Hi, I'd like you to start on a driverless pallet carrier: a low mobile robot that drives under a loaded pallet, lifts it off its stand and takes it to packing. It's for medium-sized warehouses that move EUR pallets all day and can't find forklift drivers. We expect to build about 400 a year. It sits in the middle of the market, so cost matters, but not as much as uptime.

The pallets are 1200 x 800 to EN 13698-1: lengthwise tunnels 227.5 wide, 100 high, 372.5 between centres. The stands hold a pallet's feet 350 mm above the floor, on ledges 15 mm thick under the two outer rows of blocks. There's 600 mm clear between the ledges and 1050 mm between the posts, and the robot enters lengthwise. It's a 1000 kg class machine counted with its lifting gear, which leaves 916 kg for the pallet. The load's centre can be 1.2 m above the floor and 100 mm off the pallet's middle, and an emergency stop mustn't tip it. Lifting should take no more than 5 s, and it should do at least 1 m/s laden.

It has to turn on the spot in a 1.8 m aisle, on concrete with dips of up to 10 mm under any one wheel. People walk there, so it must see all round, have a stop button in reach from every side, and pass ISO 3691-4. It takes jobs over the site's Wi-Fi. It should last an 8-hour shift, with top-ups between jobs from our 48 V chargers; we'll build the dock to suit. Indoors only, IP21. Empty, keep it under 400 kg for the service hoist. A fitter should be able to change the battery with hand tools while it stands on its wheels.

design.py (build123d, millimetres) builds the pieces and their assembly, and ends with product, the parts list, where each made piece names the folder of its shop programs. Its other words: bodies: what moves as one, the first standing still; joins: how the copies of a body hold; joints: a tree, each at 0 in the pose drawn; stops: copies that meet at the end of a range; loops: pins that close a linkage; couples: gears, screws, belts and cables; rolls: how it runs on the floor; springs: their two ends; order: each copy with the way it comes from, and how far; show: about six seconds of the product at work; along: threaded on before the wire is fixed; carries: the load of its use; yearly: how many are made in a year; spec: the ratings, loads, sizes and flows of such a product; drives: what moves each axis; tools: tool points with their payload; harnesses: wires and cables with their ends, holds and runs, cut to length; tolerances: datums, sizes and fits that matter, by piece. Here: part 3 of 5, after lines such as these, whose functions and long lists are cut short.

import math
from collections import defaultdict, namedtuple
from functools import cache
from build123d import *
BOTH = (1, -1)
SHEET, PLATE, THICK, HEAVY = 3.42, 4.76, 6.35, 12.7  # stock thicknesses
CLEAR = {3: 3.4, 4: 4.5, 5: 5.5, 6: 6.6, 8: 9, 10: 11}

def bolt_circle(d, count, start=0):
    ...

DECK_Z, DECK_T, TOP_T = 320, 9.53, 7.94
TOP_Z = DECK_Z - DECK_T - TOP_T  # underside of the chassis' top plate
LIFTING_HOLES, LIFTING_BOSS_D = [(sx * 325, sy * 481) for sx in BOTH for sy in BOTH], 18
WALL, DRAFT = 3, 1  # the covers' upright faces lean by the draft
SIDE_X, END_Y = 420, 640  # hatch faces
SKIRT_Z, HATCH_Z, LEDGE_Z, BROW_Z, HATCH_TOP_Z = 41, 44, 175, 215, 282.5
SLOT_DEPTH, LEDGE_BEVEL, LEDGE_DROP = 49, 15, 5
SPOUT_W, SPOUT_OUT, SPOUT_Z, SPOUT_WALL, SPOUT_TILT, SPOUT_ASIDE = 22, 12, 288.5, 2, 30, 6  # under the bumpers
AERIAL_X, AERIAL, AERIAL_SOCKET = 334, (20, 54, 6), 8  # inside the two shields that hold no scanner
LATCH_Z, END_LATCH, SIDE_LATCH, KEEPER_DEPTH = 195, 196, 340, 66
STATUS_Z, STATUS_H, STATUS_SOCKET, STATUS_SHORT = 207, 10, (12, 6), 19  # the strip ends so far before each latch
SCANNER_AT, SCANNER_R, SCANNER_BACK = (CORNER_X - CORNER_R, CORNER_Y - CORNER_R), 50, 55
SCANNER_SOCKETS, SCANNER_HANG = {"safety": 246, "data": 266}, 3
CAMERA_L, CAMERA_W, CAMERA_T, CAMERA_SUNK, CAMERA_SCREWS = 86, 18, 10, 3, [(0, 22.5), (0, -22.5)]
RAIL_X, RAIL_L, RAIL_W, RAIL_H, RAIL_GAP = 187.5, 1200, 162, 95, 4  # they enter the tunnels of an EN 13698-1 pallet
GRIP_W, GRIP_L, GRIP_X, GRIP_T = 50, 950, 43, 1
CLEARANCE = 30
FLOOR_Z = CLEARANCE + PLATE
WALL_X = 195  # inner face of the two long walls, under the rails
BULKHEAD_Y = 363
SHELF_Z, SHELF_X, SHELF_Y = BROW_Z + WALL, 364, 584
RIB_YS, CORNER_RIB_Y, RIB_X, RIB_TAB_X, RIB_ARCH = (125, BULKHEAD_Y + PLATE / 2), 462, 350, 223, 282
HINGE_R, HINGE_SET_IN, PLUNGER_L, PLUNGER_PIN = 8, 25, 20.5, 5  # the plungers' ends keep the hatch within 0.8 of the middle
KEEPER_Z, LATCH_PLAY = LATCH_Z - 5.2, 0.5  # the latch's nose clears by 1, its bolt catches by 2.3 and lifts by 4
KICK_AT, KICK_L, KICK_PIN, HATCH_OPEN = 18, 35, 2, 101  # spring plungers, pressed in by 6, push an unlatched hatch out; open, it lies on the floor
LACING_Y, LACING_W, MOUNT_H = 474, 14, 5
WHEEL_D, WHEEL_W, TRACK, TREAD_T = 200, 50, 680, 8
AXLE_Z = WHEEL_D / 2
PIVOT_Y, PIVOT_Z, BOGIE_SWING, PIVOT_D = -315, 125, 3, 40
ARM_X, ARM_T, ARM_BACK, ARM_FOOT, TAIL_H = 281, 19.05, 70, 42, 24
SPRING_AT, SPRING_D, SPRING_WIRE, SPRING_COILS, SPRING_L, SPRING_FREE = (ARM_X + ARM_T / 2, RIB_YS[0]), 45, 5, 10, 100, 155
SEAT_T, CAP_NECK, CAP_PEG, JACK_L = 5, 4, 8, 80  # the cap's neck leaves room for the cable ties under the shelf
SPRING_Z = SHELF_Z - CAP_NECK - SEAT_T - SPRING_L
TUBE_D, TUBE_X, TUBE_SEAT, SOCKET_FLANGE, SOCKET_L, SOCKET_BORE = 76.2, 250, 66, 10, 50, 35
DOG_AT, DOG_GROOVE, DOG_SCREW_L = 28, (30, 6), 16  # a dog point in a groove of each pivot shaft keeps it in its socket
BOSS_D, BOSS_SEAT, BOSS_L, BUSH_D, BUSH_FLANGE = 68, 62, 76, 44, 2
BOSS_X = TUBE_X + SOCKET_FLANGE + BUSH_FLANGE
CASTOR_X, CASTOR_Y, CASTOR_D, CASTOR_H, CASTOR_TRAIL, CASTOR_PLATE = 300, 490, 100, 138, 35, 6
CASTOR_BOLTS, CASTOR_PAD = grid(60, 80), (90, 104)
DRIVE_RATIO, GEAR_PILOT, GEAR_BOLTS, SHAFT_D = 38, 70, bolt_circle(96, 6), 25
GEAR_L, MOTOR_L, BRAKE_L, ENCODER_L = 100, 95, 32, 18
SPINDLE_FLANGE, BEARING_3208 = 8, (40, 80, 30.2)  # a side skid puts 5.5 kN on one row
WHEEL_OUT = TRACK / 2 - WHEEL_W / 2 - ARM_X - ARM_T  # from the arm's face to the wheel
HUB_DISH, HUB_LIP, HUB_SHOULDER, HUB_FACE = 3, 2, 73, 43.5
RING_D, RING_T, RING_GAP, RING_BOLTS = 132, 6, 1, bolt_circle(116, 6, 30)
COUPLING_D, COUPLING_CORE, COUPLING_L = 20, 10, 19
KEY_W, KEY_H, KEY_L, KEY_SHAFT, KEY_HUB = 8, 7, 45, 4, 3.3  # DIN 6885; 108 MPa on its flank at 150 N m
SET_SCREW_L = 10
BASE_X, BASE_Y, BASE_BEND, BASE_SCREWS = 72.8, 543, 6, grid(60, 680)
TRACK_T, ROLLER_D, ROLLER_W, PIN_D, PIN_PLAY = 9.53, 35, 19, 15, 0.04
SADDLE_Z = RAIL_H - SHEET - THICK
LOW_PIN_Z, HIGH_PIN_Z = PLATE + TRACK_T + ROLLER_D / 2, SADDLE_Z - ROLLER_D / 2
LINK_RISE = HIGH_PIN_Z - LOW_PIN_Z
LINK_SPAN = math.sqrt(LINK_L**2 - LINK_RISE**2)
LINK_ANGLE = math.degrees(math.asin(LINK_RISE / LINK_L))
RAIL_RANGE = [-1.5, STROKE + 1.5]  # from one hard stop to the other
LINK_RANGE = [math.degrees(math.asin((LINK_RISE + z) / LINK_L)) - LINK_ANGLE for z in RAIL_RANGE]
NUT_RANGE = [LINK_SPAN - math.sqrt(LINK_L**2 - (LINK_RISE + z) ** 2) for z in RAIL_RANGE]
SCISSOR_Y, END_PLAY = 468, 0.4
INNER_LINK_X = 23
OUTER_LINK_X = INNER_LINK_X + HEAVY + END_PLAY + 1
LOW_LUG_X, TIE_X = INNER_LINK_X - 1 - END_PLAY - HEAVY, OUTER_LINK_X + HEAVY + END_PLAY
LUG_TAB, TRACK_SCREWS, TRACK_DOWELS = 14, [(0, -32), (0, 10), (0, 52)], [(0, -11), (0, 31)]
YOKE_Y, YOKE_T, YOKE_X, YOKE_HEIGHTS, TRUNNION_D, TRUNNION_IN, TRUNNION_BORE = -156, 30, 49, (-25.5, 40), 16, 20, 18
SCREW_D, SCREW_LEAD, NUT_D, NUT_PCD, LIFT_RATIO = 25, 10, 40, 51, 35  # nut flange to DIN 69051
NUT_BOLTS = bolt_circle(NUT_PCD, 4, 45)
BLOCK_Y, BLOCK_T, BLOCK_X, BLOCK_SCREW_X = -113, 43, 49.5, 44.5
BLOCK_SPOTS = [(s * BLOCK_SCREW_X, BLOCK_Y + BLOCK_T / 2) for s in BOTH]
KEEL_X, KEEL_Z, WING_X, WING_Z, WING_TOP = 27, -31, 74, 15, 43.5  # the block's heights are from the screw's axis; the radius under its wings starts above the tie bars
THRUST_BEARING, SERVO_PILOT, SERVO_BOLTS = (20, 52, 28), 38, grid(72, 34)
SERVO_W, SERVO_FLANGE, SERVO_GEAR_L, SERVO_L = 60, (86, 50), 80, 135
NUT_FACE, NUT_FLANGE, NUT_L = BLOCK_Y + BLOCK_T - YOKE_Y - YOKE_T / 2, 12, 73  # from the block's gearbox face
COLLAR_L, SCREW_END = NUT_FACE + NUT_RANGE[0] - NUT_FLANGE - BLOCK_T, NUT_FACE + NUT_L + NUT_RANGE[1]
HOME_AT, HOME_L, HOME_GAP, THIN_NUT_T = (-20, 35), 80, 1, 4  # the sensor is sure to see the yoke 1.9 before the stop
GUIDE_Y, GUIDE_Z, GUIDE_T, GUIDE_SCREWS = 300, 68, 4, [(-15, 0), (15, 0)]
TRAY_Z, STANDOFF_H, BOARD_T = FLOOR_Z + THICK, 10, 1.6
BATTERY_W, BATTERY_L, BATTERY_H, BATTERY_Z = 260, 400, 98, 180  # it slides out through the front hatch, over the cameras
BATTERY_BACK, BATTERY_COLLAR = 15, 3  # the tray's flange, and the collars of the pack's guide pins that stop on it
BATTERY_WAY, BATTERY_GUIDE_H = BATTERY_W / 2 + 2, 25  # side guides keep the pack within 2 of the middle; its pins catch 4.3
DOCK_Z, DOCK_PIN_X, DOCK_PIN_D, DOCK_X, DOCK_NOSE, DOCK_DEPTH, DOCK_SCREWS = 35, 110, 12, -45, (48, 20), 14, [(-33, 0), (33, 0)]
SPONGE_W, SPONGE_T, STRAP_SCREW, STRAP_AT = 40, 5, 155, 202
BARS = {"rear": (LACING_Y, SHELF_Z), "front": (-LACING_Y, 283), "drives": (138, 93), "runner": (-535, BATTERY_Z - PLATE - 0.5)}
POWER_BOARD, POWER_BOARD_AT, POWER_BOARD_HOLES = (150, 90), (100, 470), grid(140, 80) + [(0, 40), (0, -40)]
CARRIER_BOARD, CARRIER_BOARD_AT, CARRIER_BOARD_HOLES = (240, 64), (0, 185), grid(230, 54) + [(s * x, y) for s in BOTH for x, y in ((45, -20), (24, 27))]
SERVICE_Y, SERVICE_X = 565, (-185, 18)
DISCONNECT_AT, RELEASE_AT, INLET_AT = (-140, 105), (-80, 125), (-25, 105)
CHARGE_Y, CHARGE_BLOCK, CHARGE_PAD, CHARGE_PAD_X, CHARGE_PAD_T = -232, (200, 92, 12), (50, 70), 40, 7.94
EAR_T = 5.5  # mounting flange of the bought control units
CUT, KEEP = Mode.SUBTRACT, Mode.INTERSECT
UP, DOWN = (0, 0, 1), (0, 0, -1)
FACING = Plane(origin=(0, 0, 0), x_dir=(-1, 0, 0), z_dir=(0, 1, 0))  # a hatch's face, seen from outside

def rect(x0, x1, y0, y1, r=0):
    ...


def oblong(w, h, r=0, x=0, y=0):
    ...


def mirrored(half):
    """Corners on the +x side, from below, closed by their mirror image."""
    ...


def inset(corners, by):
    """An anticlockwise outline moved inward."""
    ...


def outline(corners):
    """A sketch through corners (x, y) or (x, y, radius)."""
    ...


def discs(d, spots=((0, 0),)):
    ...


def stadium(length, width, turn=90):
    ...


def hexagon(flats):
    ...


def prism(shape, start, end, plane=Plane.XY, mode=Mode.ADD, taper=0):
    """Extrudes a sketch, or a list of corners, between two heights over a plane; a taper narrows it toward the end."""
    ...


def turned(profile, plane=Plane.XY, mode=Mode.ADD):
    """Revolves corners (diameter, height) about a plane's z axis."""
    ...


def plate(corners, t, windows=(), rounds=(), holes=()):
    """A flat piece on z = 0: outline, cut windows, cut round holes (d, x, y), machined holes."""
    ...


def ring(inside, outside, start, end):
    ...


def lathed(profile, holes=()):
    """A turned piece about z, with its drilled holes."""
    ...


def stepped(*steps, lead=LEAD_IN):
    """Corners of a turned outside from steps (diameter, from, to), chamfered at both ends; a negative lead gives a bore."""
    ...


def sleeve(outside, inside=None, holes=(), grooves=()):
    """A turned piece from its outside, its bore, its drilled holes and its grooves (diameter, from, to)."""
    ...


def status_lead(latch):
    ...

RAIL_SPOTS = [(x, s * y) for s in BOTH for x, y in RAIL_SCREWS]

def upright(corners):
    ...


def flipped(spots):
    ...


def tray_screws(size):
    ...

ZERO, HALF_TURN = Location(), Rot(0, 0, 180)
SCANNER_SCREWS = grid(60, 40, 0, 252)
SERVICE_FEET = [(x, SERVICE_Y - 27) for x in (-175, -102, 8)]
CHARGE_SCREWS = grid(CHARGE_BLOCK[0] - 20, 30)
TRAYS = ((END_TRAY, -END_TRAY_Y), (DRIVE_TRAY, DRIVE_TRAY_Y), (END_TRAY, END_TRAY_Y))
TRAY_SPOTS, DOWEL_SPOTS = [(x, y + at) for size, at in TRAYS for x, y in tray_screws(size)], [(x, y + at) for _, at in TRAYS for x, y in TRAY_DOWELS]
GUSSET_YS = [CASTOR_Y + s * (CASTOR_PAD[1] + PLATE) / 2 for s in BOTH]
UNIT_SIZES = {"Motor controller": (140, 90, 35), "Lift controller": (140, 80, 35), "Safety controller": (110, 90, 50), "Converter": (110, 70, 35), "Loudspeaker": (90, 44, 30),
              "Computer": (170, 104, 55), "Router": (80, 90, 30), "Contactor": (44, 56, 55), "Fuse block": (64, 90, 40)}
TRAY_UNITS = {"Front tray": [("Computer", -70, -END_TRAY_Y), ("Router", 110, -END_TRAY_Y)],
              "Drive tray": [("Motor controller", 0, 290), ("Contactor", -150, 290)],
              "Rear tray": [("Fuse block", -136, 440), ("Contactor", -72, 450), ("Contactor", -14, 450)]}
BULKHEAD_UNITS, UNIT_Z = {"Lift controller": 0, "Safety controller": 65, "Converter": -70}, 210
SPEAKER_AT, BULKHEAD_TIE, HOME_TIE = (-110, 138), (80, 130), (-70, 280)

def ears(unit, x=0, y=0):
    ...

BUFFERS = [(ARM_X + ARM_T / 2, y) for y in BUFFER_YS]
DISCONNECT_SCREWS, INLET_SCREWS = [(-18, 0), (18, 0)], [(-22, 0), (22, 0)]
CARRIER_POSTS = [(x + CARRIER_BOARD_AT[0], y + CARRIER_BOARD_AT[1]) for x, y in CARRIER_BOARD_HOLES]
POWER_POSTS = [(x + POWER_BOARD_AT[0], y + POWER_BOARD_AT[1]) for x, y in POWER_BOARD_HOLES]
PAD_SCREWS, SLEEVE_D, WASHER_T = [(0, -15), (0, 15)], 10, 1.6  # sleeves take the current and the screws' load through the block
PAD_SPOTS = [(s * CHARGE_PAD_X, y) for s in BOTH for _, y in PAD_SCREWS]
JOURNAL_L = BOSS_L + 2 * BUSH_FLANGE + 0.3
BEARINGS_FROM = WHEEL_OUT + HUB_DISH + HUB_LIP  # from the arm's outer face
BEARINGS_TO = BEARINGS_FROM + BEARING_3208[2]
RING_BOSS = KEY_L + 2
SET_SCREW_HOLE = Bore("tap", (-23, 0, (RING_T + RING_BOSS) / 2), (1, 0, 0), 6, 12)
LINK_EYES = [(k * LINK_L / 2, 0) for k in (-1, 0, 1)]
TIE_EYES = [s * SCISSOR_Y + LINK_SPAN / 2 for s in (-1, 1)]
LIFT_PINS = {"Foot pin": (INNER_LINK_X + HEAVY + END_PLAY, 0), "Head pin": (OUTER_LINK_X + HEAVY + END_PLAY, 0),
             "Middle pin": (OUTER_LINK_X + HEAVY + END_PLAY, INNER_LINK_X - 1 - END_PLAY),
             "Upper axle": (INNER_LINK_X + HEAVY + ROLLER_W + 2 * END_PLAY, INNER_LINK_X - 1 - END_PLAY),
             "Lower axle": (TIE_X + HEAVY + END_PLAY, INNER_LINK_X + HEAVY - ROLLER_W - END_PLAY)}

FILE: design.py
@cache
def make_tie_mount():
    with BuildPart() as mount:
        prism(oblong(19, 19, 2), 0, 1.5)
        prism(oblong(13, 7, 1), 1.5, MOUNT_H)
        prism(oblong(7, 8), 1.5, MOUNT_H - 1.2, mode=CUT)
    return mount.part


@cache
def make_standoff():
    with BuildPart() as post:
        prism(hexagon(5.5), 0, STANDOFF_H)
        prism(discs(3), 0, -6)
        prism(discs(3), STANDOFF_H, STANDOFF_H - 7, mode=CUT)
    return post.part


# Castor: the swivel axis is z, the floor z = 0, the wheels trail toward +y.
@cache
def make_castor_plate():
    with BuildPart() as top:
        prism(oblong(85, 100, 10), CASTOR_H - CASTOR_PLATE, CASTOR_H)
        prism(discs(CLEAR[8], CASTOR_BOLTS), CASTOR_H - CASTOR_PLATE, CASTOR_H, mode=CUT)
        turned([(0, 112), (30, 112), (30, 122), (76, 122), (76, CASTOR_H - 1), (0, CASTOR_H - 1)])
    return top.part


@cache
def make_castor_fork():
    with BuildPart() as fork:
        turned([(0, 106), (70, 106), (80, 112), (80, 121.95), (30.1, 121.95), (30.1, 111.9), (0, 111.9)])
        prism([(-30, 107), (CASTOR_TRAIL - 14, 32, 12), (CASTOR_TRAIL + 22, 32, 16), (33, 107)], -9, 9, Plane.YZ)
        prism(discs(20.1, [(CASTOR_TRAIL, CASTOR_D / 2)]), -9, 9, Plane.YZ, CUT)
    return fork.part


@cache
def make_castor_wheels():
    half = [(20, 9.1), (36, 9.1), (36, 10), (CASTOR_D, 10, 4), (CASTOR_D, 40, 4), (80, 40), (76, 34), (44, 34), (40, 40), (0, 40)]
    return lathed([(d, -z, *r) for d, z, *r in half[::-1]] + half)


# Drive gearmotor: its flange is z = 0, the shaft points to +z, the leads leave toward +y.
MOTOR_END, BRAKE_END = -GEAR_L - MOTOR_L, -GEAR_L - MOTOR_L - BRAKE_L
RING_AT = ARM_T + WHEEL_OUT + HUB_FACE + RING_GAP
SHAFT_END = RING_AT + RING_BOSS
KEY_AT = SHAFT_END - RING_BOSS / 2
MOTOR_LEADS = {"phases": (53, -GEAR_L - 30), "hall": (53, -GEAR_L - 70), "brake": (44, MOTOR_END - 9), "feedback": (44, MOTOR_END - 23), "encoder": (30, BRAKE_END - 9)}


def lead_outlet(name, d):
    out, z = MOTOR_LEADS[name]
    prism(discs(d, [(0, z)]), out - 10, out, FACING)


@cache
def make_drive_gear_case():
    with BuildPart() as case:
        turned([(SHAFT_D + 0.1, 5), (GEAR_PILOT - 1, 5), (GEAR_PILOT - 0.04, 4.5), (GEAR_PILOT - 0.04, 0), (110, 0, 1), (110, -24), (104, -27), (104, 14 - GEAR_L), (110, 11 - GEAR_L),
                (110, -GEAR_L, 1), (30, -GEAR_L), (30, 12 - GEAR_L), (84, 12 - GEAR_L), (84, -26), (SHAFT_D + 0.1, -26)])
        prism(discs(8, upright(GEAR_BOLTS)), 0, -16, mode=CUT)
    return case.part


@cache
def make_drive_gear_output():
    """Planet carrier and output shaft."""
    with BuildPart() as output:
        turned([(0, SHAFT_END + 2), (SHAFT_D - 2, SHAFT_END + 2), (SHAFT_D - 0.02, SHAFT_END + 1), (SHAFT_D - 0.02, -27), (82, -27), (82, 14 - GEAR_L), (17, 14 - GEAR_L), (17, -58), (0, -58)])
        prism(Pos(0, KEY_AT) * stadium(KEY_L, KEY_W), SHAFT_D / 2 - KEY_SHAFT, SHAFT_D, Plane.YZ, CUT)
    return output.part


@cache
def make_drive_stator():
    with BuildPart() as stator:
        prism(oblong(90, 90, 14), MOTOR_END, -GEAR_L)
        for s in BOTH:
            for at in (-21, -7, 7, 21):  # cooling grooves
                prism(oblong(8, 6, 0, s * 45, at), MOTOR_END + 10, -GEAR_L - 10, mode=CUT)
        lead_outlet("phases", 20)
        lead_outlet("hall", 12)
        turned([(0, MOTOR_END), (15.1, MOTOR_END), (15.1, MOTOR_END + 12), (52, MOTOR_END + 12), (52, -GEAR_L - 12), (15.1, -GEAR_L - 12), (15.1, -GEAR_L), (0, -GEAR_L)], mode=CUT)
    return stator.part


@cache
def make_drive_rotor():
    """Encoder stub, brake disc, magnet rotor and sun pinion on one shaft."""
    return sleeve(stepped((8, BRAKE_END - 12, MOTOR_END - 7), (58, MOTOR_END - 7, MOTOR_END - 1), (15, MOTOR_END - 1, MOTOR_END + 14), (50, MOTOR_END + 14, -GEAR_L - 14), (15, -GEAR_L - 14, -60)))


@cache
def make_drive_brake():
    with BuildPart() as brake:
        turned([(10, BRAKE_END), (76, BRAKE_END, 2), (76, MOTOR_END), (60, MOTOR_END), (60, MOTOR_END - 7.2), (10, MOTOR_END - 7.2)])
        prism(discs(7, bolt_circle(64, 3, 30)), BRAKE_END, BRAKE_END - 4)
        lead_outlet("brake", 9)
        lead_outlet("feedback", 9)
    return brake.part


@cache
def make_drive_encoder():
    with BuildPart() as encoder:
        turned([(0, BRAKE_END - ENCODER_L), (46, BRAKE_END - ENCODER_L, 3), (46, BRAKE_END), (8.2, BRAKE_END), (8.2, BRAKE_END - 13), (0, BRAKE_END - 13)])
        lead_outlet("encoder", 9)
    return encoder.part


# Lift drive: z = 0 is the gearbox face of the bearing block, and z points along the screw.
SERVO_END, SERVO_SOCKETS = -SERVO_GEAR_L - SERVO_L, [(-14, 4), (14, 4)]
LOCK_NUT_Z = BLOCK_T - THRUST_BEARING[2]


def drive_flat(play=0):
    return discs(17 + play) - outline(rect(-9, 9, 6.5 + play / 2, 10))


@cache
def make_ball_screw():
    with BuildPart() as spindle:
        add(sleeve(stepped((THRUST_BEARING[0], 4, BLOCK_T), (SCREW_D, BLOCK_T, SCREW_END))))
        prism(discs(12), SCREW_END, SCREW_END - 22, mode=CUT)
        prism(drive_flat(), 4, -22)
    return spindle.part


@cache
def make_ball_nut():
    with BuildPart() as nut:
        turned([(SCREW_D + 0.4, -NUT_FLANGE), (62, -NUT_FLANGE), (62, 0), (NUT_D - 0.04, 0), (NUT_D - 0.04, NUT_L - 1), (NUT_D - 2, NUT_L), (SCREW_D + 0.4, NUT_L)])
        prism(oblong(70, 48), -NUT_FLANGE, NUT_L, mode=KEEP)
        prism(discs(CLEAR[6], NUT_BOLTS + bolt_circle(NUT_PCD, 2)), -NUT_FLANGE, 0, mode=CUT)
    return nut.part


@cache
def make_lock_nut():
    with BuildPart() as nut:
        turned(ring(THRUST_BEARING[0], 32, -10, 0))
        prism(discs(4, bolt_circle(32, 4)), -10, 0, mode=CUT)
    return nut.part


@cache
def make_lift_gear_case():
    with BuildPart() as case:
        turned([(0, 3), (SERVO_PILOT - 1, 3), (SERVO_PILOT - 0.04, 2.5), (SERVO_PILOT - 0.04, 0), (SERVO_W - 1, 0), (SERVO_W - 1, -SERVO_GEAR_L), (0, -SERVO_GEAR_L)])
        prism(oblong(*SERVO_FLANGE, 5), -14, 0)
        prism(oblong(SERVO_W, SERVO_W, 8), -SERVO_GEAR_L, 14 - SERVO_GEAR_L)
        turned([(0, 3), (28.1, 3), (28.1, -26), (48, -26), (48, 10 - SERVO_GEAR_L), (16, 10 - SERVO_GEAR_L), (16, -SERVO_GEAR_L), (0, -SERVO_GEAR_L)], mode=CUT)
        prism(discs(5, SERVO_BOLTS), 0, -14, mode=CUT)
    return case.part


@cache
def make_lift_gear_output():
    with BuildPart() as output:
        turned([(0, 2), (28, 2), (28, -26.05), (46, -26.05), (46, 10.05 - SERVO_GEAR_L), (12, 10.05 - SERVO_GEAR_L), (12, -48), (0, -48)])
        prism(drive_flat(0.03), 2, -23, mode=CUT)
    return output.part


@cache
def make_lift_stator():
    """Servo motor, with the holding brake and the encoder behind it."""
    with BuildPart() as stator:
        prism(oblong(SERVO_W, SERVO_W, 8), -SERVO_GEAR_L, SERVO_END + 55)
        prism(discs(SERVO_W - 2), SERVO_END + 55, SERVO_END + 24)
        prism(oblong(SERVO_W - 4, SERVO_W - 4, 10), SERVO_END + 24, SERVO_END)
        prism(discs(16, SERVO_SOCKETS), SERVO_END, SERVO_END - 10)
        turned([(0, SERVO_END + 10), (10.1, SERVO_END + 10), (10.1, SERVO_END + 62), (34, SERVO_END + 62), (34, -SERVO_GEAR_L - 10), (10.1, -SERVO_GEAR_L - 10),
                (10.1, -SERVO_GEAR_L), (0, -SERVO_GEAR_L)], mode=CUT)
    return stator.part


@cache
def make_lift_rotor():
    return sleeve(stepped((10, SERVO_END + 12, SERVO_END + 64), (32, SERVO_END + 64, -SERVO_GEAR_L - 12), (10, -SERVO_GEAR_L - 12, -50)))


@cache
def make_home_sensor():
    return sleeve(stepped((8, -HOME_L, 0)))


@cache
def make_thin_nut():
    return plate(hexagon(13), THIN_NUT_T, rounds=[(8, 0, 0)])


# Sensors
@cache
def make_laser_scanner():
    """It hangs head down: cap in the lower cover, window in the slot, housing in the shield; y is its line of sight."""
    with BuildPart() as scanner:
        turned([(0, 160), (2 * SCANNER_R, 160, 3), (2 * SCANNER_R, LEDGE_Z + 3), (2 * SCANNER_R - 3, LEDGE_Z + 4), (2 * SCANNER_R - 20, BROW_Z - 1), (2 * SCANNER_R - 20, 220), (0, 220)])
        prism(mirrored([(44, -SCANNER_BACK, 3), (SCANNER_R + 1, -20, 40), (SCANNER_R + 1, SCANNER_R + 1, SCANNER_R)]), 220, 292)
        prism(discs(16, [(0, z) for z in SCANNER_SOCKETS.values()]), -SCANNER_BACK, -SCANNER_BACK - 10, FACING)
        prism(discs(5, SCANNER_SCREWS), -SCANNER_BACK, 9 - SCANNER_BACK, FACING, CUT)
    return scanner.part


RANGER_W, RANGER_T = 9, 3.5


@cache
def make_proximity_sensor():
    """Its windows lie flush in the spout's underside, z = 0; a barrier parts the emitter's from the receiver's."""
    with BuildPart() as sensor:
        prism(oblong(16, RANGER_W, 1), -SPOUT_WALL - RANGER_T, -SPOUT_WALL)
        prism(stadium(7, 3.4, 0), -SPOUT_WALL, 0)
        prism(discs(2, [(-1.5, 0), (1.5, 0)]), -0.2, 0, mode=CUT)
    return sensor.part


@cache
def make_depth_camera():
    with BuildPart() as camera:
        prism(stadium(CAMERA_L, CAMERA_W), -CAMERA_T, 0)
        for y, d in ((29, 9), (9, 13), (-19, 9), (-33, 7)):  # two imagers, the projector between them, the colour camera
            turned([(0, 0), (d, 0), (d - 2, -1.5), (d / 2, -1.5), (d / 3, -0.7), (0, -0.6)], Plane((0, y, 0)), CUT)
        prism(discs(3, CAMERA_SCREWS), -CAMERA_T, 5 - CAMERA_T, mode=CUT)
    return camera.part


@cache
def make_aerial():
    """Its adhesive face is z = 0."""
    with BuildPart() as aerial:
        prism(oblong(*AERIAL[:2], 3), 0, AERIAL[2])
        prism(discs(9), AERIAL[2], AERIAL_SOCKET)
    return aerial.part


# Panel parts: the panel's face is z = 0, and the barrels are M16 x 1.
STOP_DEPTH, STOP_TRAVEL, BUTTON_DEPTH, LATCH_BARREL = 34, 4, 26, KEEPER_DEPTH - SLOT_DEPTH
CATCH = LATCH_BARREL + PLATE + LATCH_PLAY  # where bolt and cam stand behind the keeper


@cache
def make_panel_nut():
    with BuildPart() as nut:
        turned(ring(16, 20, -4, 0))
        prism(discs(2, bolt_circle(20, 6)), -4, 0, mode=CUT)
    return nut.part


@cache
def make_stop_switch():
    with BuildPart() as body:
        prism(oblong(34, 40, 3), 0, 1)
        turned([(0, -STOP_DEPTH), (15.5, -STOP_DEPTH), (15.5, -10), (16, -10), (16, 0), (22, 0), (22, 4), (13.2, 4), (13.2, -6), (0, -6)])
        prism(discs(13.2), -6, 4, mode=CUT)
    return body.part


@cache
def make_stop_mushroom():
    return lathed([(0, STOP_TRAVEL - 6), (13.1, STOP_TRAVEL - 6), (13.1, STOP_TRAVEL + 4), (30, STOP_TRAVEL + 4, 1), (30, 20, 4), (0, 21)])


def push_button():
    return lathed([(0, -BUTTON_DEPTH), (15, -BUTTON_DEPTH), (15, -12), (16, -12), (16, 0), (19, 0), (18, 2), (14, 2), (14, 1), (12, 1), (12, 2), (0, 2.3)])


make_power_button = make_halt_button = make_resume_button = cache(push_button)


@cache
def make_mode_key():
    with BuildPart() as switch:
        add(push_button())
        prism(oblong(3, 11, 1), 1, 9)
    return switch.part


make_brake_release = make_mode_key

@cache
def make_push_latch():
    with BuildPart() as latch:
        turned([(0, -CATCH - 7), (8.4, -CATCH - 7), (8.4, -LATCH_BARREL), (15.5, -LATCH_BARREL), (15.5, -12), (16, -12), (16, 0), (30, 0), (28, 3), (22, 3), (20, 1),
                (17.2, 1), (17.2, 0.5), (0, 0.5)])
        prism(rect(-2.55, 2.55, -6, 6), -CATCH + 0.05, -CATCH - 4.05, mode=CUT)
    return latch.part


@cache
def make_latch_button():
    return lathed([(0, 0.5), (17, 0.5), (17, 3.2, 1), (0, 3.8)])


@cache
def make_latch_bolt():
    with BuildPart() as bolt:
        prism([(3, -CATCH), (-7.5, -CATCH), (-7.5, -CATCH - 0.8), (-4, -CATCH - 4), (3, -CATCH - 4)], -2.5, 2.5, Plane.YZ)  # its ramp rides over the keeper
    return bolt.part


@cache
def make_turn_latch():
    return lathed([(10.1, -LATCH_BARREL), (15.5, -LATCH_BARREL), (15.5, -12), (16, -12), (16, 0), (22, 0), (20, 2), (10.1, 2)])


@cache
def make_latch_cam():
    with BuildPart() as cam:
        turned([(0, -CATCH - 4), (6.4, -CATCH - 4), (6.4, 1 - LATCH_BARREL), (10, 1 - LATCH_BARREL), (10, 2), (0, 2)])
        prism(rect(-3, 3, -7.6, 0, 1.5), -CATCH, -CATCH - 4)
        prism(oblong(1.6, 12), 2, 0, mode=CUT)
    return cam.part


@cache
def make_hinge_pin():
    with BuildPart() as pin:
        turned([(0, -18), (12, -18, 1), (12, -10), (6, -7), (6, 0), (8, 0), (8, PLUNGER_L), (PLUNGER_PIN, PLUNGER_L),
                (PLUNGER_PIN, PLUNGER_L + PLUNGER_PIN, 1), (0, PLUNGER_L + PLUNGER_PIN)])
        prism(hexagon(11), -5, 0)
    return pin.part


@cache
def make_kick_plunger():
    """As the shut hatch presses it in; the pin's tip is z = 0."""
    with BuildPart() as plunger:
        turned([(0, -KICK_PIN - KICK_L), (10, -KICK_PIN - KICK_L, 0.8), (10, -KICK_PIN, 0.8), (4, -KICK_PIN), (4, 0, 1), (0, 0)])
        prism(hexagon(3), -KICK_PIN - KICK_L, 3 - KICK_PIN - KICK_L, mode=CUT)
    return plunger.part


def status_strip(latch):
    with BuildPart() as strip:
        prism(oblong(2 * (latch - STATUS_SHORT), STATUS_H, 1), 0, 2.5)
        prism(oblong(*STATUS_SOCKET, 0.5, status_lead(latch)), 0, -2 * WALL)
    return strip.part


@cache
def make_end_status_strip():
    return status_strip(END_LATCH)


@cache
def make_side_status_strip():
    return status_strip(SIDE_LATCH)


@cache
def make_disconnect():
    """z = 0 is the back of the service panel."""
    with BuildPart() as switch:
        prism(oblong(50, 50, 4), -60, 0)
        prism(discs(4, DISCONNECT_SCREWS), -8, 0, mode=CUT)
        prism(discs(10.1), -20, 0, mode=CUT)
    return switch.part


@cache
def make_disconnect_shaft():
    with BuildPart() as shaft:
        prism(discs(10), -20, 8)
        prism(oblong(6, 6), 8, 20)
    return shaft.part


@cache
def make_disconnect_knob():
    with BuildPart() as knob:
        prism(discs(46), 8, 14)
        prism(stadium(46, 14), 14, 32, taper=4)
        prism(oblong(5.95, 5.95), 8, 20, mode=CUT)
    return knob.part


@cache
def make_charging_socket():
    with BuildPart() as socket:
        prism(oblong(54, 36, 4), -32, 0)
        prism(discs(30), 0, 16)
        prism(discs(6, [(-6, 0), (6, 0)]), 0, 16, mode=CUT)
        prism(discs(4, INLET_SCREWS), -8, 0, mode=CUT)
    return socket.part


@cache
def make_battery_pad():
    return plate(oblong(SPONGE_W, SPONGE_W), SPONGE_T)


@cache
def make_battery():
    """Its back is y = 0."""
    with BuildPart() as pack:
        prism(rect(-BATTERY_W / 2, BATTERY_W / 2, -BATTERY_L, 0, 8), 0, BATTERY_H)
        chamfer(pack.edges().group_by(Axis.Z)[0] + pack.edges().group_by(Axis.Z)[-1], 3)
        prism(oblong(110, 24, 8, 0, 62), -BATTERY_L, 8 - BATTERY_L, FACING, CUT)  # the grip
        prism(oblong(110, 38, 8, 0, 69), 8 - BATTERY_L, 28 - BATTERY_L, FACING, CUT)
        prism(inset(oblong(*DOCK_NOSE, 2, DOCK_X, DOCK_Z), -0.1), 0, DOCK_DEPTH, Plane.XZ, CUT)
        for s in BOTH:
            turned([(0, 0), (20, 0), (20, BATTERY_COLLAR), (DOCK_PIN_D, BATTERY_COLLAR), (DOCK_PIN_D, 22), (4, 30), (0, 30)], Plane((s * DOCK_PIN_X, 0, DOCK_Z), z_dir=(0, 1, 0)))
    return pack.part


DOCK_BODY = 30


@cache
def make_battery_plug():
    """z = 0 is the back of the tray's flange."""
    with BuildPart() as plug_:
        prism(oblong(80, 28, 3), 0, EAR_T)
        prism(oblong(54, 28, 3), EAR_T, DOCK_BODY)
        prism(oblong(*DOCK_NOSE, 2), 0, -PLATE - BATTERY_COLLAR - DOCK_DEPTH)
        prism(discs(CLEAR[4], DOCK_SCREWS), 0, EAR_T, mode=CUT)
    return plug_.part


# Sockets on the control units' top faces: place, size and the plug that they take
SOCKET_H, TERMINAL_PITCH = 3, 13
SOCKETS = {"Motor controller": {"supply": (-14, 25, 26, 12, "ferrule"), "onward": (30, 25, 26, 12, "ferrule"), "left": (48, -12, 39, 12, "ferrule"), "right": (-48, -12, 39, 12, "ferrule"),
                                "signals": (0, -32, 42, 10, "Micro-Fit 2x9")},
           "Lift controller": {"supply": (-20, -28, 26, 12, "ferrule"), "control": (20, -28, 16, 10, "Micro-Fit 2x4"),
                               **{f"{side} {use}": (s * x, y, 16, 12, plug) for side, s in (("left", 1), ("right", -1))
                                  for use, x, y, plug in (("power", 55, 26, "Mini-Fit 2x3"), ("encoder", 55, 2, "Micro-Fit 2x3"))}},
           "Safety controller": {"front scanner": (-40, 32, 16, 10, "Micro-Fit 2x4"), "rear scanner": (40, 32, 16, 10, "Micro-Fit 2x4"), "stops out": (-40, 10, 12, 10, "Micro-Fit 2x2"),
                                 "stops in": (40, 10, 12, 10, "Micro-Fit 2x2"), "network": (0, 32, 18, 16, "RJ45"), "supply": (-34, -30, 20, 10, "Micro-Fit 2x5"),
                                 "drives": (0, -32, 29, 10, "Micro-Fit 2x8"), "release": (0, -12, 12, 10, "Micro-Fit 2x2"),
                                 "left home": (-40, -12, 12, 10, "Micro-Fit 2x2"), "right home": (0, 10, 12, 10, "Micro-Fit 2x2"),
                                 "first coil": (40, -12, 12, 10, "Micro-Fit 2x2"), "second coil": (40, -32, 12, 10, "Micro-Fit 2x2")},
           "Converter": {"in": (35, -20, 14, 12, "Mini-Fit 2x1"), "out": (-35, -20, 14, 12, "Mini-Fit 2x1")},
           "Loudspeaker": {"in": (32, 0, 10, 8, "JST XH 2")},
           "Computer": {"left camera": (70, -35, 18, 10, "USB-A"), "right camera": (30, -35, 18, 10, "USB-A"), "supply": (30, 5, 14, 12, "Mini-Fit 2x2"),
                        "network": (70, 5, 18, 16, "RJ45"), "router": (70, 35, 12, 10, "Micro-Fit 2x1"), "sound": (30, 35, 10, 8, "JST XH 2")},
           "Router": {"computer": (-15, 5, 18, 16, "RJ45"), "safety": (22, 25, 18, 16, "RJ45"), "rear scanner": (22, -3, 18, 16, "RJ45"),
                      "front scanner": (22, -31, 18, 16, "RJ45"), "supply": (-15, 32, 12, 10, "Micro-Fit 2x1"),
                      "front aerial": (-28, -34, 9, 9, "SMA"), "rear aerial": (-4, -20, 9, 9, "SMA")},
           "Contactor": {"front": (0, -20, 26, 12, "ferrule"), "back": (0, 20, 26, 12, "ferrule"), "coil": (12, 0, 12, 10, "Micro-Fit 2x2")},
           "Fuse block": {"in": (-15, 30, 26, 12, "ferrule"), "socket": (17, 30, 26, 12, "ferrule"), "drives": (17, -10, 26, 12, "ferrule"), "pads": (-15, -32, 26, 12, "ferrule"),
                          "converter": (-15, 0, 14, 12, "Mini-Fit 2x1")}}


def control_unit(name, fins=()):
    w, length, h = UNIT_SIZES[name]
    with BuildPart() as unit:
        prism(oblong(w, length, 3), 0, h)
        chamfer(unit.edges().group_by(Axis.Z)[-1], 1)
        prism(oblong(w, length + 26, 3), 0, EAR_T)
        prism(discs(CLEAR[4], ears(name)), 0, EAR_T, mode=CUT)
        for x in fins:
            prism(oblong(4, length + 2, 0, x), h, h - 8, mode=CUT)
        for x, y, wide, deep, _ in SOCKETS[name].values():
            prism(oblong(wide, deep, 0, x, y), h - 1, h + SOCKET_H)
    return unit.part


@cache
def make_motor_controller():
    return control_unit("Motor controller")


@cache
def make_lift_controller():
    return control_unit("Lift controller", (-40, 0, 40))


@cache
def make_safety_controller():
    return control_unit("Safety controller", (-17, 20))


@cache
def make_converter():
    return control_unit("Converter", range(-20, 21, 8))


@cache
def make_computer():
    return control_unit("Computer", range(-74, 12, 8))


@cache
def make_router():
    return control_unit("Router")


@cache
def make_contactor():
    return control_unit("Contactor")


@cache
def make_fuse_block():
    return control_unit("Fuse block")


@cache
def make_loudspeaker():
    h = UNIT_SIZES["Loudspeaker"][2]
    with BuildPart() as speaker:
        add(control_unit("Loudspeaker"))
        turned([(0, h), (38, h), (14, h - 7), (0, h - 4)], mode=CUT)
    return speaker.part


# ---------------------------------------------------------------- Where each copy goes, what holds it, and in which order
PLACES, BODIES, WHERE = defaultdict(list), defaultdict(list, frame=[]), {}
JOINS, JOINTS, STOPS, LOOPS, COUPLES, DRIVES, ROLLING, SPRINGS, ORDER = ([] for _ in range(9))
FITTED = {}  # copies that the wiring refers to, by their task
SIDES = {"left": 1, "right": -1}
AFT, FORE = (0, 1, 0), (0, -1, 0)


def xyz(v):
    return [round(c, 4) + 0 for c in v]


def heading(at, local=UP):
    return xyz((at * Pos(*local)).position - at.position)


def put(piece, at, body="frame"):
    PLACES[piece].append(at)
    copy = f"{piece}-{len(PLACES[piece])}"
    BODIES[body].append(copy)
    WHERE[copy] = at
    return copy


def join(a, others, how):
    JOINS.extend([a, b, how] for b in others)


def joint(name, kind, on, at, axis, **more):
    JOINTS.append({"name": name, "type": kind, "on": on, "moves": name, "at": xyz(at), "axis": xyz(axis), **more})
    return name


class Bench(list):
    """The steps that build one sub-assembly."""

    def fit(self, copies, way=None, travel=60, **more):
        move = {"from": xyz(way), "travel": travel} if way else {}
        self.append({"put": [copies] if isinstance(copies, str) else list(copies), **move, **more})
        return copies

    def screws(self, name, at, spots, body="frame", via=(), travel=0):
        """Screws whose heads bear on the plane z = 0 of a place; via is their way out of a compartment."""
        copies, length = [put(name, at * Pos(*p), body) for p in spots], float(name.split("x")[-1]) + 1
        return self.fit(copies, path=[heading(at, (0, 0, length)), *via]) if via else self.fit(copies, heading(at), travel or length)

    def done(self, name):
        ORDER.append({"group": name, "steps": list(self)})
        return "@" + name


def facing(at, way, x_dir=None):
    return Plane(at, x_dir=x_dir, z_dir=way).location


def lengthwise(x, t, side=1):
    """For a plate that stands along the robot, from x outward."""
    return Plane.YZ.offset(x if side > 0 else -x - t).location


def crosswise(y, side=1):
    """For a chassis plate that stands across the robot, centred on y."""
    return (ZERO if side > 0 else HALF_TURN) * Plane.XZ.offset(-side * y - PLATE / 2).location


def beneath(z):
    """Looks up from below; y is reversed."""
    return Pos(0, 0, z) * Rot(180, 0, 0)


def turned_over(over, about=(180, 0, 0)):
    """For a link, lug or tie bar, so that the lead-ins of its eyes face what enters them."""
    return Pos(0, 0, HEAVY) * Rot(*about) if over else ZERO


HATCHES = {"rear": Pos(0, END_Y), "front": HALF_TURN * Pos(0, END_Y), "left": Pos(SIDE_X, 0) * Rot(0, 0, -90), "right": Pos(-SIDE_X, 0) * Rot(0, 0, 90)}


def weld_chassis():
    jig, axle, drawer = Bench(), Bench(), Bench()
    walls = {s: put("Long wall", lengthwise(WALL_X, PLATE, s)) for s in BOTH}
    bulkheads = {e: put("Bulkhead" if e > 0 else "Front bulkhead", crosswise(e * (BULKHEAD_Y + PLATE / 2))) for e in BOTH}
    shelf_of, battery_tray = {}, drawer.fit(put("Battery tray", Pos(0, 0, BATTERY_Z - PLATE)))
    join(battery_tray, drawer.fit([put("Battery guide", Pos(0, 0, BATTERY_Z) * lengthwise(BATTERY_WAY, PLATE, s)) for s in BOTH], UP), "weld")
    tube = axle.fit(put("Pivot tube", facing((0, PIVOT_Y, PIVOT_Z), (1, 0, 0), DOWN)))
    for s in BOTH:
        FITTED["socket", s] = axle.fit(put("Pivot socket", facing((s * (TUBE_X + SOCKET_FLANGE), PIVOT_Y, PIVOT_Z), (s, 0, 0), DOWN)), (s, 0, 0))
        join(tube, [FITTED["socket", s]], "weld")
    jig.fit(walls[-1])
    bars = {name: put("Cable comb" if name == "drives" else "Lacing bar", Pos(0, y, z)) for name, (y, z) in BARS.items()}
    spanning = jig.fit([*bulkheads.values(), *bars.values()], (1, 0, 0)) + [battery_tray]
    jig.fit(drawer.done("battery tray"), (1, 0, 0))
    join(battery_tray, [bulkheads[-1]], "weld")
    jig.fit(walls[1], (1, 0, 0))
    jig.fit(axle.done("pivot axle"), (1, 0, 0), 500)
    floor = jig.fit(put("Floor pan", Pos(0, 0, CLEARANCE)), DOWN)
    ribs = []
    for s, wall in walls.items():
        out = (s, 0, 0)
        gussets = jig.fit([put("Castor gusset", crosswise(y, s)) for y in GUSSET_YS], out)
        join(jig.fit(put("Castor pad", Pos(s * CASTOR_X, CASTOR_Y, CASTOR_H)), DOWN), gussets, "weld")
        shelf = shelf_of[s] = jig.fit(put("Shelf", (ZERO if s > 0 else HALF_TURN) * Pos(0, 0, SHELF_Z)), out)
        FITTED.update({("arm", s, e): put("Hinge arm", crosswise(e * (BULKHEAD_Y + PLATE / 2), s)) for e in BOTH})
        arms = jig.fit([FITTED["arm", s, e] for e in BOTH], out)
        these = jig.fit([put("Rib" if y in RIB_YS else "Corner rib", crosswise(e * y, s)) for e in BOTH for y in (*RIB_YS, CORNER_RIB_Y)], UP, 90)
        join(wall, [*spanning, tube, floor, *gussets, shelf, *arms, *these], "weld")
        join(shelf, gussets + these, "weld")
        ribs += these
    for name, at in HATCHES.items():
        for k in BOTH:
            place = at * Pos(k * (SIDE_LATCH if name in SIDES else END_LATCH), 0) * crosswise(-KEEPER_DEPTH - PLATE / 2, k)
            FITTED["keeper", name, k] = jig.fit(put("Keeper", place), path=[[0, 0, -6], heading(at, (0, 60, 0))])
            join(shelf_of[math.copysign(1, place.position.X)], [FITTED["keeper", name, k]], "weld")
    lid = Bench()
    top = lid.fit(put("Top plate", Pos(0, 0, TOP_Z)))
    join(top, lid.fit([put("Lifting pad", Pos(*p, TOP_Z)) for p in LIFTING_HOLES], DOWN), "weld")
    jig.fit(lid.done("top plate"), UP)
    join(top, [*walls.values(), *bulkheads.values(), *ribs], "weld")
    join(floor, bulkheads.values(), "weld")
    FITTED.update({("shelf", s): shelf for s, shelf in shelf_of.items()}, walls=walls, bulkheads=bulkheads, bars=bars)
    return jig.done("chassis")


def fit_castor(bench, name, x, y, body):
    at = Pos(x, y)
    swivel = joint(f"{name} swivel", "hinge", body, (x, y, CASTOR_H - 20), UP)
    axle = joint(f"{name} castor", "hinge", swivel, (x, y + CASTOR_TRAIL, CASTOR_D / 2), (1, 0, 0))
    wheels = put("Castor wheels", facing((x, y + CASTOR_TRAIL, CASTOR_D / 2), (1, 0, 0)), axle)
    bench.fit([put("Castor plate", at, body), put("Castor fork", at, swivel), wheels], DOWN, 120)
    for k in BOTH:
        bench.screws("Hex bolt M8x16", at * beneath(CASTOR_H - CASTOR_PLATE), [p for p in CASTOR_BOLTS if k * p[0] > 0], body, [[k * 20, 0, 0], [0, 0, -140]])
    ROLLING.append([axle, wheels])


def fit_bogie(line, side, s):
    bench, frame, hub_bench, coupling, strut = (Bench() for _ in range(5))
    out, inward = (s, 0, 0), (-s, 0, 0)
    on_pivot = lambda x, way=out: facing((s * x, PIVOT_Y, PIVOT_Z), way)
    on_axle = lambda z: facing((s * (ARM_X + z), 0, AXLE_Z), out, (0, 0, -s))
    bogie = joint(f"{side} bogie", "hinge", "frame", (s * (BOSS_X + BOSS_L / 2), PIVOT_Y, PIVOT_Z), (1, 0, 0), range=[-BOGIE_SWING, BOGIE_SWING], holds_by="load")
    wheel = joint(f"{side} wheel", "hinge", bogie, (s * TRACK / 2, 0, AXLE_Z), (1, 0, 0))
    rotor = joint(f"{side} rotor", "hinge", bogie, (s * (ARM_X - GEAR_L - MOTOR_L / 2), 0, AXLE_Z), (1, 0, 0))

    arm = frame.fit(put("Bogie arm", lengthwise(ARM_X, ARM_T, s), bogie))
    boss = frame.fit(put("Pivot boss", on_pivot(BOSS_X), bogie), inward)
    join(arm, [boss, frame.fit(put("Castor pad", Pos(s * CASTOR_X, -CASTOR_Y, CASTOR_H), bogie), DOWN, 120)], "weld")
    bench.fit(frame.done(f"{side} bogie arm"))
    for x, way in ((BOSS_X, inward), (BOSS_X + BOSS_L, out)):
        join(boss, [bench.fit(put("Pivot bush", on_pivot(x, way), bogie), way)], "press")
    motor = {part: put(f"Drive {part}", on_axle(0), body)
             for part, body in {"gear case": bogie, "gear output": wheel, "stator": bogie, "rotor": rotor, "brake": bogie, "encoder": bogie}.items()}
    bench.fit(motor.values(), inward, 130)
    spindle = bench.fit(put("Wheel spindle", on_axle(ARM_T) * Rot(0, 0, 90), bogie), out, 100)
    bench.screws("Cap screw M8x40", on_axle(ARM_T + SPINDLE_FLANGE), upright(GEAR_BOLTS), bogie)

    hub = hub_bench.fit(put("Wheel hub", on_axle(ARM_T + WHEEL_OUT), wheel))
    tread = hub_bench.fit(put("Wheel tread", WHERE[hub], wheel), in_place="poured")
    join(tread, [hub], "overmould")
    at = on_axle(ARM_T + BEARINGS_FROM)
    _, outer = hub_bench.fit([put("Wheel bearing inner", at, bogie), put("Wheel bearing outer", at, wheel)], out)
    join(hub, [outer], "press")
    hub_bench.fit(put("Hub circlip", on_axle(ARM_T + BEARINGS_TO), wheel), out)
    bench.fit(hub_bench.done(f"{side} wheel"), out, 100)
    bench.fit(put("Spindle circlip", on_axle(ARM_T + BEARINGS_TO), bogie), out)
    bench.fit(put("Drive key", on_axle(0) * facing((SHAFT_D / 2 - KEY_SHAFT, 0, KEY_AT), (1, 0, 0), UP), wheel), path=[[0, 0, -s * 8], [s * 50, 0, 0]])
    coupling.fit(put("Drive ring", on_axle(RING_AT), wheel))
    at = on_axle(0) * beneath(RING_AT)
    for spot in RING_BOLTS:
        coupling.fit([put(piece, at * Pos(*spot), wheel) for piece in ("Coupling sleeve", "Coupling bush")], inward, 20)
    coupling.screws("Cap screw M6x25", at * Pos(0, 0, COUPLING_L), RING_BOLTS, wheel)
    bench.fit(coupling.done(f"{side} coupling"), out, 80)
    at = on_axle(RING_AT) * facing((-SHAFT_D / 2 - SET_SCREW_L + 0.01, 0, SET_SCREW_HOLE.at[2]), (-1, 0, 0))
    bench.fit(put("Set screw", at, wheel), heading(at), 15)
    fit_castor(bench, f"front {side}", s * CASTOR_X, -CASTOR_Y, bogie)

    join(FITTED["socket", s], [line.fit(put("Pivot shaft", on_pivot(TUBE_X + SOCKET_FLANGE)), out, 240)], "press")
    at = facing((s * (TUBE_X + SOCKET_FLANGE - DOG_AT), PIVOT_Y, PIVOT_Z - DOG_GROOVE[0] / 2 - DOG_SCREW_L), DOWN)
    line.fit(put("Dog screw", at), DOWN, 30)
    buffers = line.fit([put("Buffer", Pos(s * x, y, SHELF_Z)) for x, y in BUFFERS], DOWN, 200)
    line.fit(bench.done(f"{side} bogie"), out, 420)
    end = TUBE_X + SOCKET_FLANGE + JOURNAL_L
    line.fit(put("Pivot washer", on_pivot(end)), out)
    line.screws("Hex bolt M10x25", on_pivot(end + THICK), [(0, 0)])  # 43 N m, threadlocked
    at = Pos(s * SPRING_AT[0], SPRING_AT[1])
    foot, head = at * Pos(0, 0, SPRING_Z), at * Pos(0, 0, SPRING_Z + SPRING_L)
    strut.fit(put("Spring seat", foot, bogie))
    SPRINGS.append({"copy": strut.fit(put("Traction spring", foot), UP), "from": ["frame", xyz(head.position)], "to": [bogie, xyz(foot.position)]})
    strut.fit(put("Spring cap", head), UP)
    line.fit(strut.done(f"{side} spring"), path=[[0, 0, -6], [0, 60, 0], [s * 200, 0, 0]])
    line.screws(f"Hex bolt M8x{JACK_L}", at * beneath(ARM_FOOT), [(0, 0)], bogie)
    STOPS.extend({"joint": bogie, "at": e * BOGIE_SWING, "between": [arm, buffer]} for e, buffer in zip(BOTH, buffers))
    COUPLES.append({"follows": rotor, "drive": wheel, "ratio": DRIVE_RATIO, "between": [motor["rotor"], motor["gear output"]], "unit": True})
    DRIVES.append({"joint": wheel, "by": [motor["stator"], motor["rotor"]], "rated": 60, "peak": 150, "speed": 688, "brake": True})  # 1.75 N m x 38 x 0.9; 1.2 m/s
    ROLLING.append([wheel, tread])
    FITTED["motor", s] = motor


def build_scissor(name, origin, end, rail, carriage):
    """Fixed pins toward the front, rollers toward the rear."""
    bench, mid = Bench(), end * SCISSOR_Y
    foot, head = (mid - LINK_SPAN / 2, LOW_PIN_Z), (mid - LINK_SPAN / 2, HIGH_PIN_Z)
    lower, upper, cross = (mid + LINK_SPAN / 2, LOW_PIN_Z), (mid + LINK_SPAN / 2, HIGH_PIN_Z), (mid, LOW_PIN_Z + LINK_RISE / 2)
    on = lambda eye, x=0, way=1: origin * facing((x, *eye), (way, 0, 0), (0, -way, 0))
    inner = joint(f"{name} inner links", "hinge", "frame", on(foot).position, (1, 0, 0), range=LINK_RANGE)
    outer = joint(f"{name} outer links", "hinge", rail, on(head).position, (-1, 0, 0), range=LINK_RANGE)
    LOOPS.extend({"between": pair, "at": xyz(on(eye).position), "axis": [1, 0, 0]} for pair, eye in (([inner, outer], cross), ([outer, carriage], lower)))

    def lugged(base, eye, x, body, way):
        jig, at = Bench(), origin * Pos(0, *eye) * Rot(90 - 90 * way, 0, 0)
        jig.fit(base)
        join(base, jig.fit([put("Pivot lug", at * lengthwise(x, HEAVY, s) * turned_over(s < 0, (0, 180, 0)), body) for s in BOTH], (0, 0, way)), "weld")
        return jig.done(f"{name} {'track' if way > 0 else 'saddle'}")

    def link(body, x, angle, s):
        press, tilt = Bench(), origin * Pos(0, *cross) * Rot(angle, 0, 0)
        bar = press.fit(put("Scissor link", tilt * lengthwise(x, HEAVY, s) * turned_over(s > 0), body))
        join(bar, press.fit([put("Link bush", tilt * facing((s * x, y, 0), (-s, 0, 0)), body) for y, _ in LINK_EYES], (-s, 0, 0), 15), "press")
        bench.fit(press.done(f"{body} {'left' if s > 0 else 'right'}"), (s, 0, 0))

    def rollers(where, eye, x, body):
        for s in BOTH:
            where.fit(put("Track roller", on(eye, s * x, s), body), (s, 0, 0))

    def clips(pin, eye, body):
        for s in BOTH:
            bench.fit(put("Pin circlip", on(eye, s * LIFT_PINS[pin][0], s), body), (s, 0, 0), 30)

    track = put("Roller track", origin * Pos(0, mid, PLATE))
    bench.fit(lugged(track, foot, LOW_LUG_X, "frame", 1))
    join(track, bench.fit([put("Track dowel", origin * Pos(x, mid + y, 0.1)) for x, y in TRACK_DOWELS], DOWN, 20), "press")
    bench.fit(put("Foot pin", on(foot)), (1, 0, 0), 90)
    link(inner, INNER_LINK_X, LINK_ANGLE, -1)
    bench.fit([put("Middle pin", on(cross), inner), put("Upper axle", on(upper), inner)], (1, 0, 0), 100)
    link(inner, INNER_LINK_X, LINK_ANGLE, 1)
    rollers(bench, upper, INNER_LINK_X + HEAVY + END_PLAY, inner)
    clips("Foot pin", foot, "frame")
    clips("Upper axle", upper, inner)
    link(outer, OUTER_LINK_X, -LINK_ANGLE, -1)
    axle = Bench()
    axle.fit(put("Lower axle", on(lower), carriage))
    rollers(axle, lower, INNER_LINK_X + HEAVY - ROLLER_W, carriage)
    bench.fit(axle.done(f"{name} axle"), (1, 0, 0), 130)
    bench.fit(put("Head pin", on(head), rail), (1, 0, 0), 120)
    saddle_ = put("Rear saddle" if end > 0 else "Front saddle", origin * Pos(0, mid, SADDLE_Z), rail)
    bench.fit(lugged(saddle_, head, INNER_LINK_X, rail, -1), (1, 0, 0), 130)
    link(outer, OUTER_LINK_X, -LINK_ANGLE, 1)
    clips("Middle pin", cross, inner)
    clips("Head pin", head, rail)
    return bench.done(f"{name} scissor")


def fit_lift(line, side, s):
    origin, name = Pos(s * RAIL_X, 0, DECK_Z), f"{side} lift"
    along = lambda z: origin * Pos(0, BLOCK_Y + BLOCK_T, LOW_PIN_Z) * Plane.XZ.offset(z).location
    rail = joint(name, "slide", "frame", (s * RAIL_X, 0, DECK_Z + GUIDE_Z), UP, range=RAIL_RANGE)
    carriage = joint(f"{name} carriage", "slide", "frame", along(NUT_FACE).position, FORE, range=NUT_RANGE)
    spindle = joint(f"{name} screw", "hinge", "frame", along(BLOCK_T / 2).position, FORE)
    rotor = joint(f"{name} rotor", "hinge", "frame", along(-SERVO_GEAR_L - 40).position, FORE)
    drive, works, bench = Bench(), Bench(), Bench()

    ball_screw, nut = drive.fit([put("Ball screw", along(0), spindle), put("Ball nut", along(NUT_FACE), carriage)])
    yoke = drive.fit(put("Nut yoke", along(NUT_FACE), carriage), FORE, 100)
    drive.screws("Cap screw M6x25", along(0) * beneath(NUT_FACE - NUT_FLANGE), NUT_BOLTS, carriage)
    on_trunnion = lambda x, k: origin * facing((x, YOKE_Y, LOW_PIN_Z), (k, 0, 0))
    join(yoke, [drive.fit(put("Trunnion", on_trunnion(k * (YOKE_X - TRUNNION_IN), k), carriage), (k, 0, 0)) for k in BOTH], "press")
    stop = drive.fit(put("Stroke stop", along(SCREW_END), spindle), FORE)
    drive.screws("Cap screw M12x30", along(SCREW_END + HEAVY), [(0, 0)], spindle)  # class 12.9, 110 N m
    collar = drive.fit(put("Stop collar", along(BLOCK_T), spindle), AFT, 80)
    join(ball_screw, [collar], "glue")  # retaining compound
    drive.fit(put("Bearing retainer", along(BLOCK_T)), AFT, 80)
    # The lock nut is tightened in the open, with the screw held by its flat. The block is pressed on after it, while the retainer backs the outer ring.
    _, outer = drive.fit([put("Thrust bearing inner", along(LOCK_NUT_Z), spindle), put("Thrust bearing outer", along(LOCK_NUT_Z))], AFT, 80)
    drive.fit(put("Lock nut", along(LOCK_NUT_Z), spindle), AFT)
    join(drive.fit(put("Bearing block", along(0)), AFT, 80), [outer], "press")
    servo = {part: put(f"Lift {part}", along(0), body) for part, body in {"gear case": "frame", "gear output": spindle, "stator": "frame", "rotor": rotor}.items()}
    drive.fit(servo.values(), AFT)
    drive.screws("Cap screw M5x60", along(BLOCK_T + THICK), SERVO_BOLTS)
    home = drive.fit(put("Home sensor", along(NUT_FACE - HOME_GAP) * Pos(*HOME_AT)), AFT, 80)
    drive.fit(put("Thin nut", along(-THIN_NUT_T) * Pos(*HOME_AT)), path=[[0, 15, 0], [0, 0, 40]])

    works.fit(build_scissor(f"{side} front", origin, -1, rail, carriage))
    on_axis = origin * Pos(0, 0, LOW_PIN_Z)

    def tie(k):
        press = Bench()
        bar = press.fit(put("Tie bar", on_axis * lengthwise(TIE_X, HEAVY, k) * turned_over(k > 0), carriage))
        join(bar, [press.fit(put("Trunnion bush", on_trunnion(k * TIE_X, -k), carriage), (-k, 0, 0), 15)], "press")
        works.fit(press.done(f"{name} {'left' if k > 0 else 'right'} tie bar"), (k, 0, 0))

    tie(-1)
    works.fit(build_scissor(f"{side} rear", origin, 1, rail, carriage), (1, 0, 0), 140)
    works.fit(drive.done(f"{name} drive"), (1, 0, 0), 140)
    tie(1)
    for k in BOTH:
        works.fit([put("Pin circlip", origin * facing((k * LIFT_PINS["Lower axle"][0], y, LOW_PIN_Z), (k, 0, 0), (0, -k, 0)), carriage) for y in TIE_EYES], (k, 0, 0), 30)

    bench.fit(put("Rail base", origin))
    bench.fit(works.done(f"{name} works"), UP, 100)
    bench.screws("Cap screw M6x75", on_axis * Pos(0, 0, WING_TOP), BLOCK_SPOTS)  # with the block pushed back against its shoulders
    bench.screws("Sunk screw M6x12", origin * beneath(0), flipped((x, e * SCISSOR_Y + y) for e in BOTH for x, y in TRACK_SCREWS))
    for k in BOTH:
        wall = origin * facing((k * BASE_X, 0, 0), (k, 0, 0), (0, k, 0))
        bench.fit([put("Guide pad", wall * Pos(e * GUIDE_Y, GUIDE_Z)) for e in BOTH], (k, 0, 0))
        bench.screws("Sunk screw M4x8", wall * Pos(0, GUIDE_Z, GUIDE_T - 0.4), [(e * GUIDE_Y + y, 0) for e in BOTH for y, _ in GUIDE_SCREWS])

    line.fit(bench.done(name), UP)
    line.screws("Cap screw M8x25", origin * Pos(0, 0, PLATE), BASE_SCREWS)
    mount = line.fit(put("Tie mount", origin * facing((-12, 70, LOW_PIN_Z + SERVO_W / 2), UP, AFT)), UP)
    join(servo["stator"], [mount], "glue")
    FITTED["lift", s] = {"servo": servo["stator"], "home": home, "mount": mount}
    cover = line.fit(put("Rail cover", origin, rail), UP, 100)
    line.screws("Sunk screw M4x8", origin * Pos(0, 0, RAIL_H), RAIL_SPOTS, rail)
    line.fit(put("Set screw", origin * Pos(0, 0, RAIL_H), rail), UP, 15)
    join(cover, line.fit([put("Rail grip", origin * Pos(k * GRIP_X, 0, RAIL_H), rail) for k in BOTH], UP), "glue")
    STOPS.extend({"joint": rail, "at": at, "between": [nut, end]} for at, end in zip(RAIL_RANGE, (collar, stop)))
    COUPLES.append({"follows": spindle, "drive": carriage, "ratio": -360 / SCREW_LEAD, "between": [ball_screw, nut], "unit": True})
    COUPLES.append({"follows": rotor, "drive": spindle, "ratio": LIFT_RATIO, "between": [servo["rotor"], servo["gear output"]], "unit": True})
    # 1.27 N m x 35 x 0.94 x 0.9 gives 23.6 kN at the nut, and 8 kN at the rail with the scissors flat (2.89 : 1); a stroke takes 3.5 s at 3000 rpm.
    # The payload puts 13.4 kN on screw and bearing there, the peak 34.7 kN.
    DRIVES.append({"joint": rail, "by": [servo["stator"], servo["rotor"]], "rated": 8000, "peak": 12000, "speed": 17, "brake": True})


def fit_unit(bench, unit, at, via=()):
    bench.fit(put(unit, at), path=[heading(at, (0, 0, 40)), *via])
    bench.screws("Cap screw M4x10", at * Pos(0, 0, EAR_T), ears(unit), travel=UNIT_SIZES[unit][2] + 30)


def fit_in_panel(bench, copies, at, t, body="frame"):
    bench.fit(copies, heading(at), 45)
    bench.fit(put("Panel nut", at * Pos(0, 0, -t), body), heading(at, DOWN), 34)
    return copies

def fit_electrics(line):
    pads, at = Bench(), Pos(0, CHARGE_Y, FLOOR_Z)
    pads.fit(put("Charging block", at))
    pads.fit([put("Charging pad", at * Pos(s * CHARGE_PAD_X, 0, -CHARGE_PAD_T)) for s in BOTH], DOWN)
    for piece, z in (("Contact sleeve", 0), ("Pad washer", CHARGE_BLOCK[2])):
        pads.fit([put(piece, at * Pos(*p, z)) for p in PAD_SPOTS], UP, 20)
    FITTED["pad screws"] = pads.screws("Cap screw M6x20", at * Pos(0, 0, CHARGE_BLOCK[2] + WASHER_T), PAD_SPOTS)
    line.fit(pads.done("charging pads"), path=[[0, -4, 0], [0, 0, 9], [0, -410, 0]])
    line.screws("Cap screw M4x16", at * Pos(0, 0, CHARGE_BLOCK[2]), CHARGE_SCREWS)
    dock = facing((DOCK_X, BATTERY_BACK + PLATE, BATTERY_Z + DOCK_Z), AFT, (-1, 0, 0))
    line.fit(put("Battery plug", dock), AFT, 30)
    line.screws("Cap screw M4x10", dock * Pos(0, 0, EAR_T), DOCK_SCREWS)
    join("Floor pan-1", line.fit([put("Tray dowel", Pos(*p, CLEARANCE)) for p in DOWEL_SPOTS], DOWN, 15), "press")

    boards = {"Drive tray": ("Carrier board", CARRIER_BOARD_AT, CARRIER_POSTS), "Rear tray": ("Power board", POWER_BOARD_AT, POWER_POSTS)}
    for (name, units), (size, y) in zip(TRAY_UNITS.items(), TRAYS):
        bench, way_out = Bench(), [[0, 0, 48], [-620, 0, 0]] if name == "Drive tray" else [[0, 0, 10], [0, math.copysign(330, y), 0]]
        bench.fit(put(name, Pos(0, y, FLOOR_Z)))
        for unit, *spot in units:
            fit_unit(bench, unit, Pos(*spot, TRAY_Z))
        if name in boards:
            board, spot, posts = boards[name]
            bench.fit([put("Standoff", Pos(*p, TRAY_Z)) for p in posts], UP, 20)
            bench.fit(put(board, Pos(*spot, TRAY_Z + STANDOFF_H)), UP)
            bench.screws("Cap screw M3x6", Pos(0, 0, TRAY_Z + STANDOFF_H + BOARD_T), posts)
        line.fit(bench.done(name.lower()), path=way_out)
        line.screws("Cap screw M5x12", Pos(0, y, TRAY_Z), tray_screws(size))
    _, x, y = TRAY_UNITS["Front tray"][0]
    FITTED["aerial mount"] = line.fit(put("Tie mount", facing((x, y - UNIT_SIZES["Computer"][1] / 2, 80), FORE, (1, 0, 0))), FORE)
    join("Computer-1", [FITTED["aerial mount"]], "glue")
    for unit, x in BULKHEAD_UNITS.items():
        e = -1 if unit == "Lift controller" else 1
        fit_unit(line, unit, facing((x, BULKHEAD_Y + PLATE * (e > 0), UNIT_Z), (0, e, 0), (-e, 0, 0)), [[0, -60, 0], [0, 0, -66], [500, 0, 0]] if e < 0 else ())
    fit_unit(line, "Loudspeaker", facing((SPEAKER_AT[0], -BULKHEAD_Y - PLATE, SPEAKER_AT[1]), FORE, (1, 0, 0)))

    panel = Bench()
    on_panel = lambda spot, z=0: facing((spot[0], SERVICE_Y + z, spot[1]), AFT, (-1, 0, 0))
    panel.fit(put("Service panel", ZERO))
    at = on_panel(DISCONNECT_AT, -SHEET)
    switch = panel.fit([put("Disconnect", at), put("Disconnect shaft", at, "disconnect")], FORE)
    panel.screws("Button screw M4x10", on_panel(DISCONNECT_AT), DISCONNECT_SCREWS)
    join(switch[1], [panel.fit(put("Disconnect knob", at, "disconnect"), AFT)], "press")
    joint("disconnect", "hinge", "frame", on_panel(DISCONNECT_AT, -12).position, AFT, range=[0, 90], holds_by=switch)
    panel.fit(put("Charging socket", on_panel(INLET_AT, -SHEET)), FORE)
    panel.screws("Button screw M4x10", on_panel(INLET_AT), INLET_SCREWS)
    fit_in_panel(panel, put("Brake release", on_panel(RELEASE_AT)), on_panel(RELEASE_AT), SHEET)
    line.fit(panel.done("service panel"), AFT, 120)
    line.screws("Cap screw M5x8", Pos(0, 0, FLOOR_Z + SHEET), SERVICE_FEET)
